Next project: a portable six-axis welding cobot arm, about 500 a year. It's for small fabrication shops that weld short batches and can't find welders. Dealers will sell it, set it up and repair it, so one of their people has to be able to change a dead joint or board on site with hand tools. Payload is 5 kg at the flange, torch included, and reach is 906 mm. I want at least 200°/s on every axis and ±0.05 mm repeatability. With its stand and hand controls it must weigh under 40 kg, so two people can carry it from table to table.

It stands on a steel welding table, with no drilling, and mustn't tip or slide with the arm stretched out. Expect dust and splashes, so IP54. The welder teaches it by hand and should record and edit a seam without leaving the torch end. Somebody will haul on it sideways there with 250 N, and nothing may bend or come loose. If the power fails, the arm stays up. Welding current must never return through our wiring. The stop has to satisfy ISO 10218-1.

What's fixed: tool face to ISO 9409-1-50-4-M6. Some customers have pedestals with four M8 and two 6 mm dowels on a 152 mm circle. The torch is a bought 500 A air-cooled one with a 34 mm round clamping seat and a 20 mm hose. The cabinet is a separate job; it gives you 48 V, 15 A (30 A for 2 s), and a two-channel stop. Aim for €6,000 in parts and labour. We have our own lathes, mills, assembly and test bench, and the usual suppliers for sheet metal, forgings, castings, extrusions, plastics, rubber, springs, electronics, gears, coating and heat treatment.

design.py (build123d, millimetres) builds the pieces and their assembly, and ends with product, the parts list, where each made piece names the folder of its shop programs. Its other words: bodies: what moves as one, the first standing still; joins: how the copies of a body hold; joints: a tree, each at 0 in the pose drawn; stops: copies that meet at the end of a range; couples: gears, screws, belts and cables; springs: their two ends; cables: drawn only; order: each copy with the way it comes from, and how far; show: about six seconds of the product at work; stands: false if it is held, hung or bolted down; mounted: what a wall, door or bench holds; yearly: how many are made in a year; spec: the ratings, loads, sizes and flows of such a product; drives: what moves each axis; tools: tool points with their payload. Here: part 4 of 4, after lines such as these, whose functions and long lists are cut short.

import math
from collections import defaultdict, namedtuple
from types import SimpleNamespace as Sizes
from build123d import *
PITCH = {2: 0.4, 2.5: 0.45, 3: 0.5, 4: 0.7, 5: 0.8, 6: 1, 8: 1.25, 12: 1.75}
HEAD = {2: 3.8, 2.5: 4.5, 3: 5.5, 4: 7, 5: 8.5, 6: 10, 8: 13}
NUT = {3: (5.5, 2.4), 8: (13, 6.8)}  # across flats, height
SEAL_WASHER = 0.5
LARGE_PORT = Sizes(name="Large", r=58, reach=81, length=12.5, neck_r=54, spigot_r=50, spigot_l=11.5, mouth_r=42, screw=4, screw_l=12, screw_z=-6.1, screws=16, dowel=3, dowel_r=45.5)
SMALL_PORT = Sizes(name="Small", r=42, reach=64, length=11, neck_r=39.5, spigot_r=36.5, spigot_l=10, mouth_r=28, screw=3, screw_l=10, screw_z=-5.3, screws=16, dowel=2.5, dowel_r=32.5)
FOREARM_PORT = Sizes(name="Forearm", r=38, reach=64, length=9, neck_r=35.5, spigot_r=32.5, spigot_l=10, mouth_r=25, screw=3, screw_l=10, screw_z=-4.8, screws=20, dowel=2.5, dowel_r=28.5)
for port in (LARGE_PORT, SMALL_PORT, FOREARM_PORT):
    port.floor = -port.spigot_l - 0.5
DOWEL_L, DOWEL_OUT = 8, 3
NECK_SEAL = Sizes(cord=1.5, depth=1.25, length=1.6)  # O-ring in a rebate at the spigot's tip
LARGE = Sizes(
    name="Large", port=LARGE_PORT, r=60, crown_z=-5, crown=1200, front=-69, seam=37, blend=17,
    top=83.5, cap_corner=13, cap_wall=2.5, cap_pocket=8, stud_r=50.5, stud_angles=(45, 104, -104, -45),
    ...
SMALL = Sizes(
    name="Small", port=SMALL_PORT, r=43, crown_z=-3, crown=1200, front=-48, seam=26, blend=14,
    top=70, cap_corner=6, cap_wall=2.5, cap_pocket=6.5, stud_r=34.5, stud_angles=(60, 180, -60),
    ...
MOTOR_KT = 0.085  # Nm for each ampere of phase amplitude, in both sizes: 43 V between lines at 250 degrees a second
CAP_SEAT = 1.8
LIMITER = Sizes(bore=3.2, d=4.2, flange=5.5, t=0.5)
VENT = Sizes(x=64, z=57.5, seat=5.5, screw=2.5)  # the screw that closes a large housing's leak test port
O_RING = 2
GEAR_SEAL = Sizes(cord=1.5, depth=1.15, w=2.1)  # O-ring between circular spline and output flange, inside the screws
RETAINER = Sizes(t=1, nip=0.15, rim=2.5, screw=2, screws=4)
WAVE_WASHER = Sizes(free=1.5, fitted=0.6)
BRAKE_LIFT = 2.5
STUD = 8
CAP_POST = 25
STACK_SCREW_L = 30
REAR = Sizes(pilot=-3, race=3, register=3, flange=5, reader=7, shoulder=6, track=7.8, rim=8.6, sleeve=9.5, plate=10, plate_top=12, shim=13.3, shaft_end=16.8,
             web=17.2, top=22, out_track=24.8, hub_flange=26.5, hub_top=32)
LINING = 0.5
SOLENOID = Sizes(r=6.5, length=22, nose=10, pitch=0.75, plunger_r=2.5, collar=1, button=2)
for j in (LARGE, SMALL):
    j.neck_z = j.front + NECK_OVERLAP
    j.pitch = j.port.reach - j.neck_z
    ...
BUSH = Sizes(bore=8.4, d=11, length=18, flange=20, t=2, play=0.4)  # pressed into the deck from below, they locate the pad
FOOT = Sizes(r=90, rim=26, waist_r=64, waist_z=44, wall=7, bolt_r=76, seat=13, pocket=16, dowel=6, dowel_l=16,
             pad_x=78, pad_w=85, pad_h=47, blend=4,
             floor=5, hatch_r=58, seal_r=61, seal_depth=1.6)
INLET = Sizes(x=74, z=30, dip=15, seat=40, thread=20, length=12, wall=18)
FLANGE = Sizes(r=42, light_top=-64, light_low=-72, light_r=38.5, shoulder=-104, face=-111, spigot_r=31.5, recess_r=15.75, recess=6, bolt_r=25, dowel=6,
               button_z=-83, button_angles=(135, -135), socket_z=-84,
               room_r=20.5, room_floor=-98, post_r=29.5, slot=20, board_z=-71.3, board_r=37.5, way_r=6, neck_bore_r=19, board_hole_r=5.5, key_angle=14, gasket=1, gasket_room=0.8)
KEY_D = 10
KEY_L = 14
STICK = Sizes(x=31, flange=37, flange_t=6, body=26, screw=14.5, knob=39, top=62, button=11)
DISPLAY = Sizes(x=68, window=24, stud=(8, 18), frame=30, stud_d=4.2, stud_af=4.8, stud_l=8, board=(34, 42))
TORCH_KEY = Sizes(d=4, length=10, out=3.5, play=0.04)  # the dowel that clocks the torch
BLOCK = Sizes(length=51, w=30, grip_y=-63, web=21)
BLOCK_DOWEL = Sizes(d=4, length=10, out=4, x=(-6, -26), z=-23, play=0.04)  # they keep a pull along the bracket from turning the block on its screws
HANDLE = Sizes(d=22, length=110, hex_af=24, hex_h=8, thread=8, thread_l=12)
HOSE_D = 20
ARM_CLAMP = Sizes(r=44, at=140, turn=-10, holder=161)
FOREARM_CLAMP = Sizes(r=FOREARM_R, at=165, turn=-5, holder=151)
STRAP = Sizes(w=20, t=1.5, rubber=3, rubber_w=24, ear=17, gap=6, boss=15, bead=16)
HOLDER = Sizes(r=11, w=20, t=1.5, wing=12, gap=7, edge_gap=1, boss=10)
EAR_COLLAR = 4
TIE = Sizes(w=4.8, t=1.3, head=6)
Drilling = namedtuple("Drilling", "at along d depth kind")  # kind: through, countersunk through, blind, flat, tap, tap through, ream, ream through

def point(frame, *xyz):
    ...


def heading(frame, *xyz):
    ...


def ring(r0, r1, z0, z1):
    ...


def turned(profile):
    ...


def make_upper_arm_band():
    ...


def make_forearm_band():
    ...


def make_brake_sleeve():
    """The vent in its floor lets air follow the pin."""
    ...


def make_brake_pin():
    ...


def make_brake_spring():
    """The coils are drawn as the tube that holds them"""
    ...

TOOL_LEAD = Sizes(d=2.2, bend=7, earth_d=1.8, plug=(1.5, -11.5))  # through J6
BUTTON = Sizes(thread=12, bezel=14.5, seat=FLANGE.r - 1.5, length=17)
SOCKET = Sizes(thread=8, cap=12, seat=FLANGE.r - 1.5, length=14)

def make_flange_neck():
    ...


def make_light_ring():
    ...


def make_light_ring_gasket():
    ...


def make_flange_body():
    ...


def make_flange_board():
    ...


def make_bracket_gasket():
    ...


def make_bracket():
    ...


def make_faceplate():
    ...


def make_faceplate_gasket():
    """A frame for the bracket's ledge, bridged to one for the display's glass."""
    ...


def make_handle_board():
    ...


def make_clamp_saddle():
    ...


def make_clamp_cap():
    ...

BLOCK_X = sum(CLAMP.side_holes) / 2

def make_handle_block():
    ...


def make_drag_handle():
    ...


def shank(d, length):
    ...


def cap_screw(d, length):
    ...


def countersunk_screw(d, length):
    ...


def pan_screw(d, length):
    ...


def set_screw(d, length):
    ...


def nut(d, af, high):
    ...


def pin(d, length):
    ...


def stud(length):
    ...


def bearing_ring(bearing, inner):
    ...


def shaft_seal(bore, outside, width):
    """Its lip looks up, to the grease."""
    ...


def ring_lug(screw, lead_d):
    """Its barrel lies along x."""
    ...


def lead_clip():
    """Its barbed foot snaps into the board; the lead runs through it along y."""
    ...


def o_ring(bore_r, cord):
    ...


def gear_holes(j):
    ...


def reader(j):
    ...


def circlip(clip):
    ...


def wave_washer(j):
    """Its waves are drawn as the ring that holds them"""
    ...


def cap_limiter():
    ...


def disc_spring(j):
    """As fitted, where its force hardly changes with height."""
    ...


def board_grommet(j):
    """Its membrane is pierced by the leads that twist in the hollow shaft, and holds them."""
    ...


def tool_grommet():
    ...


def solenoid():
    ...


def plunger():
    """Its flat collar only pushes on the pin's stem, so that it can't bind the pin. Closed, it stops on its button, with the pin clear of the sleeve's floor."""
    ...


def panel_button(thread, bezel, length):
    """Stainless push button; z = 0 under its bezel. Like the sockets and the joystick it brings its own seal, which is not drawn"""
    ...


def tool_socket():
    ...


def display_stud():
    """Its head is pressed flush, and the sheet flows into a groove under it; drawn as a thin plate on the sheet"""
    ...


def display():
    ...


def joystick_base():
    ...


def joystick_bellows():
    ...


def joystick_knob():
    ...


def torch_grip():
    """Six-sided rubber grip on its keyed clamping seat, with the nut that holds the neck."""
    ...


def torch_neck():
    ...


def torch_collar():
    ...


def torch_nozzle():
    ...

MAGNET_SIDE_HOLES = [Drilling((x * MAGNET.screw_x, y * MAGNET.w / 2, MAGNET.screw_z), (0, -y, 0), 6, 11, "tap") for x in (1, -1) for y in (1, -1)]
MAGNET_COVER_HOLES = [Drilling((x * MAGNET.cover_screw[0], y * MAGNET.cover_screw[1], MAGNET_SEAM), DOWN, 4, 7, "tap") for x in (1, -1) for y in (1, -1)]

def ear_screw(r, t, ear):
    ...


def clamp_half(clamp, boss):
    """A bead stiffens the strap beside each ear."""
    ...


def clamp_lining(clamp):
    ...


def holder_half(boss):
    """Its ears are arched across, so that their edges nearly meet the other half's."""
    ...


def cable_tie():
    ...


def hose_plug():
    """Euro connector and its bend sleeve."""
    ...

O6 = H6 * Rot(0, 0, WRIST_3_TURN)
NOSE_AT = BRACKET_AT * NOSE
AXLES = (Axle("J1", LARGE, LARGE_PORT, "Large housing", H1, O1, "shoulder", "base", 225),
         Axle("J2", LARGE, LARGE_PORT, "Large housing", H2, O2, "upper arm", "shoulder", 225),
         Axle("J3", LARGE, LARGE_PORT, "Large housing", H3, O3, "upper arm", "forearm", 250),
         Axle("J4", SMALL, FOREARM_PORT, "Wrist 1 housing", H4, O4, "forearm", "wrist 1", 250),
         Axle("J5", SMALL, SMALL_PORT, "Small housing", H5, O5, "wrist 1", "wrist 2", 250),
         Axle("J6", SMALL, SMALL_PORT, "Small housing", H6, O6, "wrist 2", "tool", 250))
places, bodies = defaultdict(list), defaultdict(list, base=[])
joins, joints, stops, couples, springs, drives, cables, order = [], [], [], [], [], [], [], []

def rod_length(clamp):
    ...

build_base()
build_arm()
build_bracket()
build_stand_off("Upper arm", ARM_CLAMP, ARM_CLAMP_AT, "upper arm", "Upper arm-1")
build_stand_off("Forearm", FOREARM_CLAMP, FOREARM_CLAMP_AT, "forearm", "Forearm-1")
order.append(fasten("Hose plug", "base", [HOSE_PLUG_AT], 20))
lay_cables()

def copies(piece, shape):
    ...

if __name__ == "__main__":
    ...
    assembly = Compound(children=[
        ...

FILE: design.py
        *copies("Small magnet rotor", turned(ring(SMALL.rotor_bore_r, SMALL.magnet_r, *SMALL.stack))),  # Small magnet rotor
        *copies("Small bearing inner ring", bearing_ring(SMALL.bearing, True)),  # Small bearing inner ring
        *copies("Small bearing outer ring", bearing_ring(SMALL.bearing, False)),  # Small bearing outer ring
        *copies("Small tail bearing inner ring", bearing_ring(SMALL.tail_bearing, True)),  # Small tail bearing inner ring
        *copies("Small tail bearing outer ring", bearing_ring(SMALL.tail_bearing, False)),  # Small tail bearing outer ring
        *copies("Small bearing wave washer", wave_washer(SMALL)),  # Small bearing wave washer
        *copies("Small disc spring", disc_spring(SMALL)),  # Small disc spring
        *copies("Small board grommet", board_grommet(SMALL)),  # Small board grommet
        *copies("Small circlip", circlip(SMALL.clip)),  # Small circlip
        *copies("Small bearing circlip", circlip(SMALL.race_clip)),  # Small bearing circlip
        *copies("Small gear O-ring", o_ring(SMALL.gear_seal_r, GEAR_SEAL.cord)),  # Small gear O-ring
        *copies("Small shaft seal", shaft_seal(*SMALL.seal)),  # Small shaft seal
        *copies("Small nose seal", shaft_seal(*SMALL.nose_seal)),  # Small nose seal
        *copies("Small output seal", shaft_seal(*SMALL.output_seal)),  # Small output seal
        *copies("Small motor encoder ring", turned(ring(SMALL.track_bore_r, SMALL.track_r, REAR.track, REAR.rim))),  # Small motor encoder ring
        *copies("Small output encoder ring", turned(ring(SMALL.out_track_bore_r, SMALL.track_r, REAR.out_track, REAR.hub_flange))),  # Small output encoder ring
        *copies("Small motor encoder reader", reader(SMALL)),  # Small motor encoder reader
        *copies("Small output encoder reader", reader(SMALL)),  # Small output encoder reader
        *copies("Small reducer screw", cap_screw(3, 20)),  # Small reducer screw
        *copies("Small output screw", cap_screw(3, 12)),  # Small output screw
        *copies("Small neck screw", countersunk_screw(SMALL_PORT.screw, SMALL_PORT.screw_l)),  # Small neck screw
        *copies("Small dowel", pin(SMALL_PORT.dowel, DOWEL_L)),  # Small dowel
        *copies("Upper arm band", make_upper_arm_band()),  # Upper arm band
        *copies("Forearm band", make_forearm_band()),  # Forearm band
        *copies("Brake sleeve", make_brake_sleeve()),  # Brake sleeve
        *copies("Brake pin", make_brake_pin()),  # Brake pin
        *copies("Brake spring", make_brake_spring()),  # Brake spring
        *copies("Brake solenoid", solenoid()),  # Brake solenoid
        *copies("Solenoid plunger", plunger()),  # Solenoid plunger
        *copies("Reader screw", cap_screw(2, 5)),  # Reader screw
        *copies("Retainer screw", cap_screw(RETAINER.screw, 5)),  # Retainer screw
        *copies("Flange stack screw", cap_screw(3, STACK_SCREW_L)),  # Flange stack screw
        *copies("Hub set screw", set_screw(3, 5)),  # Hub set screw
        *copies("Board stud", stud(STUD)),  # Board stud
        *copies("Cap post", stud(CAP_POST)),  # Cap post
        *copies("Board screw", pan_screw(3, 6)),  # Board screw
        *copies("Cap screw seal", turned(ring(1.5, HEAD[3] / 2, 0, SEAL_WASHER))),  # Cap screw seal
        *copies("Test port seal", turned(ring(VENT.screw / 2, HEAD[VENT.screw] / 2, 0, SEAL_WASHER))),  # Test port seal
        *copies("Large neck O-ring", o_ring(LARGE_PORT.spigot_r - NECK_SEAL.depth, NECK_SEAL.cord)),  # Large neck O-ring
        *copies("Small neck O-ring", o_ring(SMALL_PORT.spigot_r - NECK_SEAL.depth, NECK_SEAL.cord)),  # Small neck O-ring
        *copies("Forearm neck O-ring", o_ring(FOREARM_PORT.spigot_r - NECK_SEAL.depth, NECK_SEAL.cord)),  # Forearm neck O-ring
        *copies("Cap limiter", cap_limiter()),  # Cap limiter
        *copies("Cap screw", cap_screw(3, 8)),  # Cap screw
        *copies("Test port screw", cap_screw(2.5, 4)),  # Test port screw
        *copies("Flange neck", make_flange_neck()),  # Flange neck
        *copies("Flange body", make_flange_body()),  # Flange body
        *copies("Light ring", make_light_ring()),  # Light ring
        *copies("Light ring gasket", make_light_ring_gasket()),  # Light ring gasket
        *copies("Tool grommet", tool_grommet()),  # Tool grommet
        *copies("Flange board", make_flange_board()),  # Flange board
        *copies("Lead clip", lead_clip()),  # Lead clip
        *copies("Flange earth lug", ring_lug(2.5, TOOL_LEAD.earth_d)),  # Flange earth lug
        *copies("Flange screw", cap_screw(4, 12)),  # Flange screw
        *copies("Flange board screw", pan_screw(2.5, 6)),  # Flange board screw
        *copies("Flange button", panel_button(BUTTON.thread, BUTTON.bezel, BUTTON.length)),  # Flange button
        *copies("Tool socket", tool_socket()),  # Tool socket
        *copies("Tool dowel", pin(FLANGE.dowel, 12)),  # Tool dowel
        *copies("Bracket", make_bracket()),  # Bracket
        *copies("Bracket gasket", make_bracket_gasket()),  # Bracket gasket
        *copies("Faceplate gasket", make_faceplate_gasket()),  # Faceplate gasket
        *copies("Bracket screw", cap_screw(6, 20)),  # Bracket screw
        *copies("Faceplate", make_faceplate()),  # Faceplate
        *copies("Faceplate screw", pan_screw(3, 6)),  # Faceplate screw
        *copies("Key", panel_button(KEY_D, 13, KEY_L)),  # Key
        *copies("Key nut", nut(KEY_D, 12, 2)),  # Key nut
        *copies("Display stud", display_stud()),  # Display stud
        *copies("Display", display()),  # Display
        *copies("Handle board", make_handle_board()),  # Handle board
        *copies("Handle board screw", pan_screw(3, 6)),  # Handle board screw
        *copies("Joystick base", joystick_base()),  # Joystick base
        *copies("Joystick bellows", joystick_bellows()),  # Joystick bellows
        *copies("Joystick shaft", turned(ring(0, 3, STICK.flange_t, STICK.knob))),  # Joystick shaft
        *copies("Joystick knob", joystick_knob()),  # Joystick knob
        *copies("Joystick screw", pan_screw(3, 12)),  # Joystick screw
        *copies("Joystick nut", nut(3, *NUT[3])),  # Joystick nut
        *copies("Clamp saddle", make_clamp_saddle()),  # Clamp saddle
        *copies("Clamp cap", make_clamp_cap()),  # Clamp cap
        *copies("Handle block", make_handle_block()),  # Handle block
        *copies("Handle block dowel", pin(BLOCK_DOWEL.d, BLOCK_DOWEL.length)),  # Handle block dowel
        *copies("Drag handle", make_drag_handle()),  # Drag handle
        *copies("Torch key", pin(TORCH_KEY.d, TORCH_KEY.length)),  # Torch key
        *copies("Release screw", cap_screw(6, 20)),  # Release screw
        *copies("Clamp screw", cap_screw(5, 20)),  # Clamp screw
        *copies("Handle block screw", cap_screw(4, 30)),  # Handle block screw
        *copies("Handle set screw", set_screw(4, 8)),  # Handle set screw
        *copies("Torch grip", torch_grip()),  # Torch grip
        *copies("Torch neck", torch_neck()),  # Torch neck
        *copies("Torch collar", torch_collar()),  # Torch collar
        *copies("Gas nozzle", torch_nozzle()),  # Gas nozzle
        *copies("Contact tip", turned([(0.6, 110), (4, 110), (4, 136), (2.5, 144), (0.6, 144)])),  # Contact tip
        *copies("Upper arm clamp boss half", clamp_half(ARM_CLAMP, STRAP.boss)),  # Upper arm clamp boss half
        *copies("Upper arm clamp plain half", clamp_half(ARM_CLAMP, 0)),  # Upper arm clamp plain half
        *copies("Upper arm clamp lining", clamp_lining(ARM_CLAMP)),  # Upper arm clamp lining
        *copies("Upper arm rod", turned([*shank(8, rod_length(ARM_CLAMP)), (0, 0)])),  # Upper arm rod
        *copies("Forearm clamp boss half", clamp_half(FOREARM_CLAMP, STRAP.boss)),  # Forearm clamp boss half
        *copies("Forearm clamp plain half", clamp_half(FOREARM_CLAMP, 0)),  # Forearm clamp plain half
        *copies("Forearm clamp lining", clamp_lining(FOREARM_CLAMP)),  # Forearm clamp lining
        *copies("Forearm rod", turned([*shank(8, rod_length(FOREARM_CLAMP)), (0, 0)])),  # Forearm rod
        *copies("Pipe clamp screw", pan_screw(6, 25)),  # Pipe clamp screw
        *copies("Rod nut", nut(8, *NUT[8])),  # Rod nut
        *copies("Hose holder base", holder_half(HOLDER.boss)),  # Hose holder base
        *copies("Hose holder top", holder_half(0)),  # Hose holder top
        *copies("Hose holder screw", cap_screw(6, 30)),  # Hose holder screw
        *copies("Hose sleeve", turned(ring(HOSE_D / 2, HOLDER.r, -HOLDER.w / 2 - TIE.w, HOLDER.w / 2 + TIE.w))),  # Hose sleeve
        *copies("Cable tie", cable_tie()),  # Cable tie
        *copies("Hose plug", hose_plug()),  # Hose plug
    ])

CAST, BILLET, SHEET, ACETAL, GEAR_STEEL = "aluminium A356", "aluminium 6061-T6", "aluminium 5052-H32", "acetal (POM)", "alloy steel 42CrMo4"
GREY, WHITE, BLACK, RUBBER, BOARD_GREEN = "#7d7e80 paint", "#eeeeec plastic", "#19191b paint", "black rubber", "#1c7a45 plastic"
FOAM_GREY = "#8e8f90 rubber"
LAMINATE = "phenolic laminate"
ALUMINIUM, BRIGHT, SATIN, STAINLESS, BLACKENED, ZINC = "aluminium", "polished aluminium", "anodised aluminium", "stainless steel", "blackened steel", "zinc steel"
MAGNET_UNIT = "switchable permanent magnet 270 kg with lever"
SOLENOID_UNIT = "tubular push solenoid 13 x 22, 72 ohm: 4 N at 2.5 mm on a 48 V pulse, holding 5 N closed on 2 W"
JOYSTICK_UNIT = "three-axis Hall joystick 3.3 V, IP65"
TORCH_UNIT = "air-cooled robot MIG torch 500 A"


def made(folder, material, finish, **more):
    return {"folder": folder, "material": material, "finish": finish, **more}


def bought(name, finish=None, material=None, grams=None, **more):
    return {key: value for key, value in dict(bought=name, finish=finish, material=material, grams=grams, **more).items() if value}


def thread(male, d, pitch, z0, z1):
    return {"male": male, "d": d, "pitch": pitch, "from": [0, 0, z0], "to": [0, 0, z1]}


def tapped(holes):
    return [{"male": False, "d": h.d, "pitch": PITCH[h.d], "from": list(h.at), "to": [a + b * h.depth for a, b in zip(h.at, h.along)]} for h in holes]


def strap_threads(r, strap, ear):
    ears = [Drilling((strap.gap / 2, y * ear_screw(r, strap.t, ear), 0), (1, 0, 0), 6, strap.t + 0.5 + EAR_COLLAR, "tap") for y in (1, -1)]
    return tapped([*ears, Drilling((r + strap.t + strap.boss, 0, 0), (-1, 0, 0), 8, strap.boss, "tap")])


def bought_ring(bore_r, cord):
    return bought(f"ORING {2 * bore_r:g}x{cord}")


def neck_screw(port):
    d, length = port.screw, port.screw_l
    return bought(f"countersunk socket screw DIN 7991 M{d}x{length}, 10.9", BLACKENED, GEAR_STEEL, threads=[thread(True, d, PITCH[d], -d / 2, -length)])


def spacer(length, grams):
    return bought(f"hexagon spacer M3 x {length}, male-female", "brass", "brass C360", grams, threads=[thread(True, 3, PITCH[3], 0, -6), thread(False, 3, PITCH[3], length, length - 6)])


def thin_bearing(bearing):
    return f"thin-section ball bearing {bearing.name} ZZ, {bearing.bore} x {bearing.outside} x {bearing.width}"


def preload_washer(j):
    return f"wave spring washer for bearing {j.bearing.name}, {WAVE_WASHER.free} free, {j.preload} N at {WAVE_WASHER.fitted}"


def friction_washer(j):
    return f"resin-bonded dry friction washer {j.disc.d + 1} x {2 * j.seat_r + 1:g} x {LINING}, friction 0.35"


def reducer(j):
    return f"strain wave reducer size {j.gear}, 100:1, hollow, with crossed-roller bearing"


def motor(j):
    return f"frameless brushless motor {2 * j.stator_r:g} mm, 48 V, {j.motor_nm} Nm, {MOTOR_KT} Nm/A, {j.amps} A peak"


def pipe_clamp(clamp):
    return f"two-screw pipe clamp {2 * clamp.r:g} mm, rubber-lined"


BRAKES_OFF = {f"{axle.name} brake pin": BRAKE_LIFT for axle in AXLES}
# Taught points of a straight seam, 500 long, on the table
SEAM = ((-33.3, -18.7, -22.9, -39.8, -3.9, 7.5), (-17.4, -7.5, -32.3, -40.2, 1.3, -2.4), (1, 0.3, -37.1, -38.5, 6.5, -11.4),
        (20.7, 2.4, -38.2, -38, 12.6, -21.5), (36.9, -3.2, -35.3, -40.3, 16.8, -28.5))


def pose(*angles):
    return {axle.name: angle for axle, angle in zip(AXLES, angles)}


product = {
    "name": "Six-axis welding cobot",
    "yearly": 500,
    "pieces": {
        "Deck": made("deck", SHEET, BLACK),
        "Side plate": made("side_plate", SHEET, BLACK),
        "Magnet body": bought(MAGNET_UNIT, "#8a8170 steel", "mild steel S235", 1750, threads=tapped(MAGNET_SIDE_HOLES + MAGNET_COVER_HOLES)),
        "Magnet cover": bought(MAGNET_UNIT, "#c01828 paint", "aluminium 6061-T6", 150),
        "Magnet lever": bought(MAGNET_UNIT, BLACK, "mild steel S235", 200),
        "Magnet cover pin": bought(MAGNET_UNIT, "steel", "steel C45"),
        "Magnet spindle": bought(MAGNET_UNIT, "steel", "steel C45", 30),
        "Lever pin": bought(MAGNET_UNIT, ZINC, "steel C45"),
        "Lever clip": bought(MAGNET_UNIT, ZINC, "spring steel"),
        "Magnet cover screw": bought("ISO4762 M4x12", BLACKENED),
        "Magnet screw": bought("ISO4762 M6x16", BLACKENED),
        "Magnet washer": bought("ISO7089 M6", BLACKENED),
        "Insulating pad": made("insulating_pad", LAMINATE, "#1d1d1f plastic"),
        "Insulating bush": bought(f"flanged G10 insulating bush for M8, {BUSH.d} x {BUSH.length}, flange {BUSH.flange} x {BUSH.t}", "black plastic", "G10 laminate"),
        "Foot": made("foot", CAST, GREY),
        "Rating plate": made("rating_plate", SHEET, "#151517 anodised aluminium"),
        "Rating plate screw": bought("ISO7045 M3x6", STAINLESS),
        "Foot dowel": bought("ISO2338 6x16"),
        "Foot bolt": bought("ISO4762 M8x50", BLACKENED),
        "Foot washer": bought("ISO7089 M8"),
        "Foot nut": bought("ISO7040 M8"),
        "Foot O-ring": bought_ring(FOOT.seal_r - O_RING, O_RING),
        "Base socket": bought("M23 hybrid panel socket with its O-ring, keyed, 48 V 30 A, earth and six signal contacts", "nickel", "brass C360", 70, threads=[thread(True, INLET.thread, 1.5, 0, -INLET.length)]),
        "Foot earth lug": bought("crimp ring lug M4 for 2.5 mm2", "nickel", "copper"),
        "Earth screw": bought("ISO4762 M4x6", STAINLESS),
        "Large housing": made("large_housing", CAST, GREY),
        "Small housing": made("small_housing", CAST, GREY),
        "Wrist 1 housing": made("wrist_1_housing", CAST, GREY),
        "Upper arm": made("upper_arm", CAST, GREY),
        "Forearm": made("forearm", CAST, GREY),
        "Large cap": made("large_cap", "PC-ABS", WHITE),
        "Large gasket": made("large_gasket", "foam", FOAM_GREY),
        "Large band": made("large_band", "rubber NBR", RUBBER),
        "Large dust ring": made("large_dust_ring", ACETAL, "#d9dbdc plastic"),
        "Large output flange": made("large_output_flange", "aluminium 7075-T6", ALUMINIUM),
        "Large output tube": made("large_output_tube", "stainless steel 304", STAINLESS),
        "Large rotor shaft": made("large_rotor_shaft", "alloy steel 42CrMo4", "steel"),
        "Large bearing flange": made("large_bearing_flange", BILLET, ALUMINIUM),
        "Large bearing retainer": made("large_bearing_retainer", "spring steel", "steel"),
        "Large encoder flange": made("large_encoder_flange", BILLET, ALUMINIUM),
        "Large encoder hub": made("large_encoder_hub", BILLET, ALUMINIUM),
        "Large brake hub": made("large_brake_hub", "alloy steel 42CrMo4", "steel"),
        "Large brake plate": made("large_brake_plate", "steel C45", BLACKENED),
        "Large brake shim": made("large_brake_shim", "spring steel", "steel"),
        "Large brake lining": bought(friction_washer(LARGE), "#6b5a45 plastic", "FR4"),
        "Large power board": made("large_power_board", "FR4", BOARD_GREEN),
        "Large control board": made("large_control_board", "FR4", BOARD_GREEN),
        "Large flexspline": bought(reducer(LARGE), "steel", GEAR_STEEL, LARGE.grams.flexspline),
        "Large circular spline": bought(reducer(LARGE), "steel", GEAR_STEEL, LARGE.grams.spline, threads=tapped(gear_holes(LARGE))),
        "Large wave generator": bought(reducer(LARGE), "steel", GEAR_STEEL, LARGE.grams.generator),
        "Large stator": bought(motor(LARGE), "copper", "electrical steel M270-35A", LARGE.grams.stator),
        "Large magnet rotor": bought(motor(LARGE), "nickel", "mild steel S235", LARGE.grams.magnets),
        "Large bearing inner ring": bought(f"BEARING {LARGE.bearing.name}"),
        "Large bearing outer ring": bought(f"BEARING {LARGE.bearing.name}"),
        "Large tail bearing inner ring": bought(thin_bearing(LARGE.tail_bearing), "steel", GEAR_STEEL),
        "Large tail bearing outer ring": bought(thin_bearing(LARGE.tail_bearing), "steel", GEAR_STEEL),
        "Large bearing wave washer": bought(preload_washer(LARGE), "steel", "spring steel"),
        "Large disc spring": bought(f"disc spring {LARGE.disc.d} x {2 * LARGE.seat_r + 0.3:g} x {LARGE.disc.t}, {LARGE.disc.free} free", BLACKENED, "spring steel"),
        "Large board grommet": bought(f"membrane grommet for a {2 * LARGE.grommet_r:g} mm hole", RUBBER, "rubber EPDM"),
        "Large circlip": bought(f"circlip DIN 471 {LARGE.clip.d}", BLACKENED, "spring steel", 2, flexible=True),
        "Large bearing circlip": bought(f"circlip with inverted lugs AV {LARGE.race_clip.d}", BLACKENED, "spring steel", 2, flexible=True),
        "Large gear O-ring": bought_ring(LARGE.gear_seal_r, GEAR_SEAL.cord),
        "Large shaft seal": bought("radial shaft seal %d x %d x %d" % LARGE.seal, RUBBER, "rubber NBR", 3),
        "Large nose seal": bought("radial shaft seal %d x %d x %d" % LARGE.nose_seal, RUBBER, "rubber NBR", 2),
        "Large output seal": bought("radial shaft seal %d x %d x %d" % LARGE.output_seal, RUBBER, "rubber NBR", 55),
        "Large motor encoder ring": bought(f"incremental magnetic encoder ring {2 * LARGE.track_r} mm", "#4a4038 plastic", "stainless steel 430", 3),
        "Large output encoder ring": bought(f"absolute magnetic encoder ring {2 * LARGE.track_r} mm, 20 bit", "#4a4038 plastic", "stainless steel 430", 14),
        "Large motor encoder reader": bought(f"incremental read head 5 V for a {2 * LARGE.track_r} mm ring", BOARD_GREEN, "FR4", 2),
        "Large output encoder reader": bought(f"absolute read head 5 V for a {2 * LARGE.track_r} mm ring", BOARD_GREEN, "FR4", 2),
        "Large reducer screw": bought("ISO4762 M4x30", BLACKENED),
        "Large output screw": bought("ISO4762 M4x16", BLACKENED),
        "Large neck screw": neck_screw(LARGE_PORT),
        "Large dowel": bought("ISO2338 3x8"),
        "Small cap": made("small_cap", "PC-ABS", WHITE),
        "Small gasket": made("small_gasket", "foam", FOAM_GREY),
        "Small band": made("small_band", "rubber NBR", RUBBER),
        "Small dust ring": made("small_dust_ring", ACETAL, "#d9dbdc plastic"),
        "Small output flange": made("small_output_flange", "aluminium 7075-T6", ALUMINIUM),
        "Small output tube": made("small_output_tube", "stainless steel 304", STAINLESS),
        "Small rotor shaft": made("small_rotor_shaft", "alloy steel 42CrMo4", "steel"),
        "Small bearing flange": made("small_bearing_flange", BILLET, ALUMINIUM),
        "Small bearing retainer": made("small_bearing_retainer", "spring steel", "steel"),
        "Small encoder flange": made("small_encoder_flange", BILLET, ALUMINIUM),
        "Small encoder hub": made("small_encoder_hub", BILLET, ALUMINIUM),
        "Small brake hub": made("small_brake_hub", "alloy steel 42CrMo4", "steel"),
        "Small brake plate": made("small_brake_plate", "steel C45", BLACKENED),
        "Small brake shim": made("small_brake_shim", "spring steel", "steel"),
        "Small brake lining": bought(friction_washer(SMALL), "#6b5a45 plastic", "FR4"),
        "Small power board": made("small_power_board", "FR4", BOARD_GREEN),
        "Small control board": made("small_control_board", "FR4", BOARD_GREEN),
        "Small flexspline": bought(reducer(SMALL), "steel", GEAR_STEEL, SMALL.grams.flexspline),
        "Small circular spline": bought(reducer(SMALL), "steel", GEAR_STEEL, SMALL.grams.spline, threads=tapped(gear_holes(SMALL))),
        "Small wave generator": bought(reducer(SMALL), "steel", GEAR_STEEL, SMALL.grams.generator),
        "Small stator": bought(motor(SMALL), "copper", "electrical steel M270-35A", SMALL.grams.stator),
        "Small magnet rotor": bought(motor(SMALL), "nickel", "mild steel S235", SMALL.grams.magnets),
        "Small bearing inner ring": bought(f"BEARING {SMALL.bearing.name}"),
        "Small bearing outer ring": bought(f"BEARING {SMALL.bearing.name}"),
        "Small tail bearing inner ring": bought(thin_bearing(SMALL.tail_bearing), "steel", GEAR_STEEL),
        "Small tail bearing outer ring": bought(thin_bearing(SMALL.tail_bearing), "steel", GEAR_STEEL),
        "Small bearing wave washer": bought(preload_washer(SMALL), "steel", "spring steel"),
        "Small disc spring": bought(f"disc spring {SMALL.disc.d} x {2 * SMALL.seat_r + 0.3:g} x {SMALL.disc.t}, {SMALL.disc.free} free", BLACKENED, "spring steel"),
        "Small board grommet": bought(f"membrane grommet for a {2 * SMALL.grommet_r:g} mm hole", RUBBER, "rubber EPDM"),
        "Small circlip": bought(f"circlip DIN 471 {SMALL.clip.d}", BLACKENED, "spring steel", 1, flexible=True),
        "Small bearing circlip": bought(f"circlip with inverted lugs AV {SMALL.race_clip.d}", BLACKENED, "spring steel", 1, flexible=True),
        "Small gear O-ring": bought_ring(SMALL.gear_seal_r, GEAR_SEAL.cord),
        "Small shaft seal": bought("radial shaft seal %d x %d x %d" % SMALL.seal, RUBBER, "rubber NBR", 1),
        "Small nose seal": bought("radial shaft seal %d x %d x %d" % SMALL.nose_seal, RUBBER, "rubber NBR", 1),
        "Small output seal": bought("radial shaft seal %d x %d x %d" % SMALL.output_seal, RUBBER, "rubber NBR", 22),
        "Small motor encoder ring": bought(f"incremental magnetic encoder ring {2 * SMALL.track_r} mm", "#4a4038 plastic", "stainless steel 430", 2),
        "Small output encoder ring": bought(f"absolute magnetic encoder ring {2 * SMALL.track_r} mm, 20 bit", "#4a4038 plastic", "stainless steel 430", 7),
        "Small motor encoder reader": bought(f"incremental read head 5 V for a {2 * SMALL.track_r} mm ring", BOARD_GREEN, "FR4", 2),
        "Small output encoder reader": bought(f"absolute read head 5 V for a {2 * SMALL.track_r} mm ring", BOARD_GREEN, "FR4", 2),
        "Small reducer screw": bought("ISO4762 M3x20", BLACKENED),
        "Small output screw": bought("ISO4762 M3x12", BLACKENED),
        "Small neck screw": neck_screw(SMALL_PORT),
        "Small dowel": bought("ISO2338 2.5x8"),
        "Upper arm band": made("upper_arm_band", "rubber NBR", RUBBER),
        "Forearm band": made("forearm_band", "rubber NBR", RUBBER),
        "Brake sleeve": made("brake_sleeve", "phosphor bronze", "bronze"),
        "Brake pin": made("brake_pin", "alloy steel 42CrMo4", "steel"),
        "Brake spring": made("brake_spring", "spring steel", "steel"),
        "Brake solenoid": bought(SOLENOID_UNIT, "zinc steel", "mild steel S235", 19, threads=[thread(True, SOLENOID.nose, SOLENOID.pitch, 0, REAR.web - REAR.top)]),
        "Solenoid plunger": bought(SOLENOID_UNIT, "steel", "mild steel S235", 5),
        "Reader screw": bought("ISO4762 M2x5"),
        "Retainer screw": bought("ISO4762 M2x5"),
        "Flange stack screw": bought(f"ISO4762 M3x{STACK_SCREW_L}", BLACKENED),
        "Hub set screw": bought("ISO4026 M3x5"),
        "Board stud": spacer(STUD, 1.3),
        "Cap post": spacer(CAP_POST, 4),
        "Board screw": bought("ISO7045 M3x6", STAINLESS),
        "Cap screw seal": bought("captive nylon sealing washer M3", WHITE, "PA6"),
        "Test port seal": bought("captive nylon sealing washer M2.5", WHITE, "PA6"),
        "Large neck O-ring": bought_ring(LARGE_PORT.spigot_r - NECK_SEAL.depth, NECK_SEAL.cord),
        "Small neck O-ring": bought_ring(SMALL_PORT.spigot_r - NECK_SEAL.depth, NECK_SEAL.cord),
        "Forearm neck O-ring": bought_ring(FOREARM_PORT.spigot_r - NECK_SEAL.depth, NECK_SEAL.cord),
        "Cap limiter": bought(f"flanged, knurled compression limiter for M3, {LIMITER.d} x {CAP_SEAT}", "nickel", "brass C360"),
        "Cap screw": bought("ISO4762 M3x8", STAINLESS),
        "Test port screw": bought("ISO4762 M2.5x4", STAINLESS),
        "Flange neck": made("flange_neck", BILLET, BRIGHT),
        "Flange body": made("flange_body", BILLET, BRIGHT),
        "Light ring": made("light_ring", "PC", "#3dfcb0 plastic"),
        "Light ring gasket": made("light_ring_gasket", "silicone", "#e4e6e6 rubber"),
        "Tool grommet": bought("sealing grommet for a 12 mm hole and a 3 mm lead", RUBBER, "rubber EPDM"),
        "Flange board": made("flange_board", "FR4", BOARD_GREEN),
        "Lead clip": bought("push-mount cable clip for a 3 mm hole", WHITE, "PA6"),
        "Flange earth lug": bought("crimp ring lug M2.5 for 0.75 mm2", "nickel", "copper"),
        "Flange screw": bought("ISO4762 M4x12", BLACKENED),
        "Flange board screw": bought("ISO7045 M2.5x6", STAINLESS),
        "Flange button": bought("push button 12 mm, 24 V 2 A, IP65", STAINLESS, "stainless steel 304", 9, threads=[thread(True, BUTTON.thread, 1, 0, -BUTTON.length)]),
        "Tool socket": bought("M8 8-pin panel socket 24 V 1.5 A with its O-ring and dust cap", "black plastic", "brass C360", 6, threads=[thread(True, SOCKET.thread, 0.75, 0, -SOCKET.length)]),
        "Tool dowel": bought("ISO2338 6x12"),
        "Bracket": made("bracket", BILLET, SATIN),
        "Bracket gasket": made("bracket_gasket", "rubber EPDM", RUBBER),
        "Faceplate gasket": made("faceplate_gasket", "foam", RUBBER),
        "Bracket screw": bought("ISO4762 M6x20", BLACKENED),
        "Faceplate": made("faceplate", "stainless steel 304", STAINLESS),
        "Faceplate screw": bought("ISO7045 M3x6", STAINLESS),

        "Key": bought("push button 10 mm, 24 V 1 A, IP65", STAINLESS, "stainless steel 304", 5, threads=[thread(True, KEY_D, 0.75, 0, -KEY_L)]),
        "Key nut": bought("panel nut M10 x 0.75", "nickel", "brass C360", 1, threads=[thread(False, KEY_D, 0.75, 0, 2)]),
        "Display stud": bought("hardened self-clinching blind standoff M3 x 8, for stainless sheet", STAINLESS, "stainless steel 420", threads=[thread(False, 3, PITCH[3], -DISPLAY.stud_l, -1)]),
        "Display": bought("colour TFT display module 1.3 inch, 3.3 V, SPI", "#9db8ec plastic", "glass", 8),
        "Handle board": made("handle_board", "FR4", BOARD_GREEN),
        "Handle board screw": bought("ISO7045 M3x6", STAINLESS),
        "Joystick base": bought(JOYSTICK_UNIT, "black plastic", "PA6-GF30", 35),
        "Joystick bellows": bought(JOYSTICK_UNIT, RUBBER, "rubber EPDM", 6),
        "Joystick shaft": bought(JOYSTICK_UNIT, STAINLESS, "stainless steel 304", 6),
        "Joystick knob": bought(JOYSTICK_UNIT, "black plastic", "PA6-GF30", 12),
        "Joystick screw": bought("ISO7045 M3x12", BLACKENED),
        "Joystick nut": bought("ISO4032 M3"),
        "Clamp saddle": made("clamp_saddle", BILLET, SATIN),
        "Clamp cap": made("clamp_cap", BILLET, SATIN),
        "Handle block": made("handle_block", BILLET, SATIN),
        "Handle block dowel": bought(f"ISO2338 {BLOCK_DOWEL.d}x{BLOCK_DOWEL.length}"),
        "Drag handle": made("drag_handle", BILLET, BRIGHT, threads=[thread(True, HANDLE.thread, PITCH[HANDLE.thread], -2, -HANDLE.thread_l)]),
        "Torch key": bought(f"ISO2338 {TORCH_KEY.d}x{TORCH_KEY.length}"),
        "Release screw": bought("ISO4762 M6x20", STAINLESS),
        "Clamp screw": bought("ISO4762 M5x20", BLACKENED),
        "Handle block screw": bought("ISO4762 M4x30", BLACKENED),
        "Handle set screw": bought("ISO4026 M4x8"),
        "Torch grip": bought(TORCH_UNIT, "#17191e plastic", "PA6-GF30", 340),
        "Torch neck": bought(TORCH_UNIT, "#14161b plastic", "copper", 230),
        "Torch collar": bought(TORCH_UNIT, "brass", "brass C360", 35),
        "Gas nozzle": bought(TORCH_UNIT, "chrome", "copper", 110),
        "Contact tip": bought(TORCH_UNIT, "copper", "copper", 13),
        "Upper arm clamp boss half": bought(pipe_clamp(ARM_CLAMP), ZINC, "mild steel S235", threads=strap_threads(ARM_CLAMP.r + STRAP.rubber, STRAP, STRAP.ear)),
        "Upper arm clamp plain half": bought(pipe_clamp(ARM_CLAMP), ZINC, "mild steel S235"),
        "Upper arm clamp lining": bought(pipe_clamp(ARM_CLAMP), RUBBER, "rubber EPDM"),
        "Upper arm rod": bought(f"ROD M8x{rod_length(ARM_CLAMP):g}", STAINLESS),
        "Forearm clamp boss half": bought(pipe_clamp(FOREARM_CLAMP), ZINC, "mild steel S235", threads=strap_threads(FOREARM_CLAMP.r + STRAP.rubber, STRAP, STRAP.ear)),
        "Forearm clamp plain half": bought(pipe_clamp(FOREARM_CLAMP), ZINC, "mild steel S235"),
        "Forearm clamp lining": bought(pipe_clamp(FOREARM_CLAMP), RUBBER, "rubber EPDM"),
        "Forearm rod": bought(f"ROD M8x{rod_length(FOREARM_CLAMP):g}", STAINLESS),
        "Pipe clamp screw": bought("ISO7045 M6x25", STAINLESS),
        "Rod nut": bought("ISO4032 M8"),
        "Hose holder base": bought("stainless pipe holder 22 mm with M8 boss", STAINLESS, "stainless steel 304", threads=strap_threads(HOLDER.r, HOLDER, HOLDER.wing)),
        "Hose holder top": bought("stainless pipe holder 22 mm, top half", STAINLESS, "stainless steel 304"),
        "Hose holder screw": bought("ISO4762 M6x30", STAINLESS),
        "Hose sleeve": bought("self-fusing rubber tape", "#c41c24 rubber", "rubber EPDM"),
        "Cable tie": bought("cable tie 4.8 mm", "#1554c8 plastic", "PA6", flexible=True),
        "Hose plug": bought("Euro connector plug of the torch lead", "black plastic", "PA6-GF30", 180),
    },
    "bodies": bodies,
    "joins": joins,
    "joints": joints,
    "stops": stops,
    "couples": couples,
    "springs": springs,
    "drives": drives,
    "tools": [{"on": "Flange body-1", "at": point(O6, 0, 0, FLANGE.face), "payload_kg": 5}],
    # Drive rail, 48 V SELV, 15 A and 30 A for 2 s: cabinet > base socket > red lead (+, 0 V and earth, 2.5 mm2) > J1, J2 and J3's control boards in turn. The controller
    #   plans all axes' moves within that. On J3's board an 8 A slow fuse feeds the wrists' red lead (0.75 mm2). Mains, the 16 A fuse and the braking resistor are in the cabinet.
    # To the motors: control board > stacking header > power board > black leads > stator (35 A peak large, 10 A small).
    #   Each phase's current comes back from its shunt through an amplifier on the power board, which reads both ways to 80 A (large) or 16 A (small).
    # The blue lead runs from the base socket through each control board to the flange board, with CAN, 0 V and three more 48 V cores, each fused 1 A in the cabinet:
    #   AUX feeds each control board's 5 V and 3.3 V (5 V > white leads > both read heads), and behind a 750 mA fuse the flange board's 24 V, 1 A.
    #   SAFE comes through the stop relay's first channel, and alone feeds the gate drivers' 12 V and the brakes (switch > yellow lead > solenoid, one after the other
    #   pulled in at 48 V and then held at a quarter of it). No motor can feed it back.
    #   PERMIT comes through its second channel, to two AND gates on each control board: without it they shut the gate drivers down and open the brake's switch.
    #   The two lie at opposite ends of each plug, neither beside AUX, and end at J6. Every joint reads both back; each is dropped alone before a start, and one that stays live bars it.
    # A stop or a mains failure first ramps the axes down, on the cabinet's stored energy; after 0.5 s both channels open whatever the controller does, and the cabinet's
    #   contactor opens the drive rail. Either channel alone takes the bridges' gates away and lets the springs lift all six pins.
    # 24 V: flange board > light ring, tool socket and black lead > handle board, which has its own RS-485 line; white leads reach the two buttons, the eight keys and the joystick.
    # Earth: base socket > lug on the foot; red leads' third core > each control board's plated screw hole > its joint; from J6's board to a lug in the tool flange.
    # Welding current, gas and wire: feeder > Euro plug > hose > torch, insulated from the clamp by the grip. Pad and bushes part the earthed foot from the workpiece.
    # Red and blue leads are loose fine-stranded ETFE cores, so that they twist freely in the hollow shafts. Each is drawn through its neck before that is closed, and ends in
    #   keyed plugs: these pass the shaft, except the wrists' red ones, whose crimped contacts are clicked in after it. The large motors' cores end in ring lugs on screw terminals.
    # A lead is drawn as one round cable, without its plugs
    "cables": cables,
    "order": order,
    "show": [
        {"move": BRAKES_OFF, "seconds": 0.3},
        {"move": pose(-33, -10, -13, -21, -4, 8), "seconds": 1.1},
        {"move": pose(*SEAM[0]), "light": True, "seconds": 0.6},
        *({"move": pose(*angles), "seconds": 0.7, "steady": True} for angles in SEAM[1:]),
        {"move": pose(25, 14, -12, 10, 55, -60), "seconds": 0.9},
        {"move": pose(0, 0, 0, 0, 0, 0), "seconds": 0.9},
    ],
    "stands": False,
    "mounted": [f"Magnet body-{k}" for k in (1, 2, 3)],
    # 22.5 kg for the arm, and an estimated 11 kg for magnetic base, bracket, torch and hose supports
    "spec": {"grams": 33500, "volts": 48, "watts": 260, "ip": 54, "mates": [["Flange body-1", "PCD 50"], ["Foot-1", "PCD 152"]],
             "loads": [{"on": "Drag handle-1", "newtons": 250, "way": heading(NOSE_AT, 0, 1, 0), "at": point(NOSE_AT, BLOCK_X, BLOCK.grip_y, HANDLE.length / 2)}]},
}
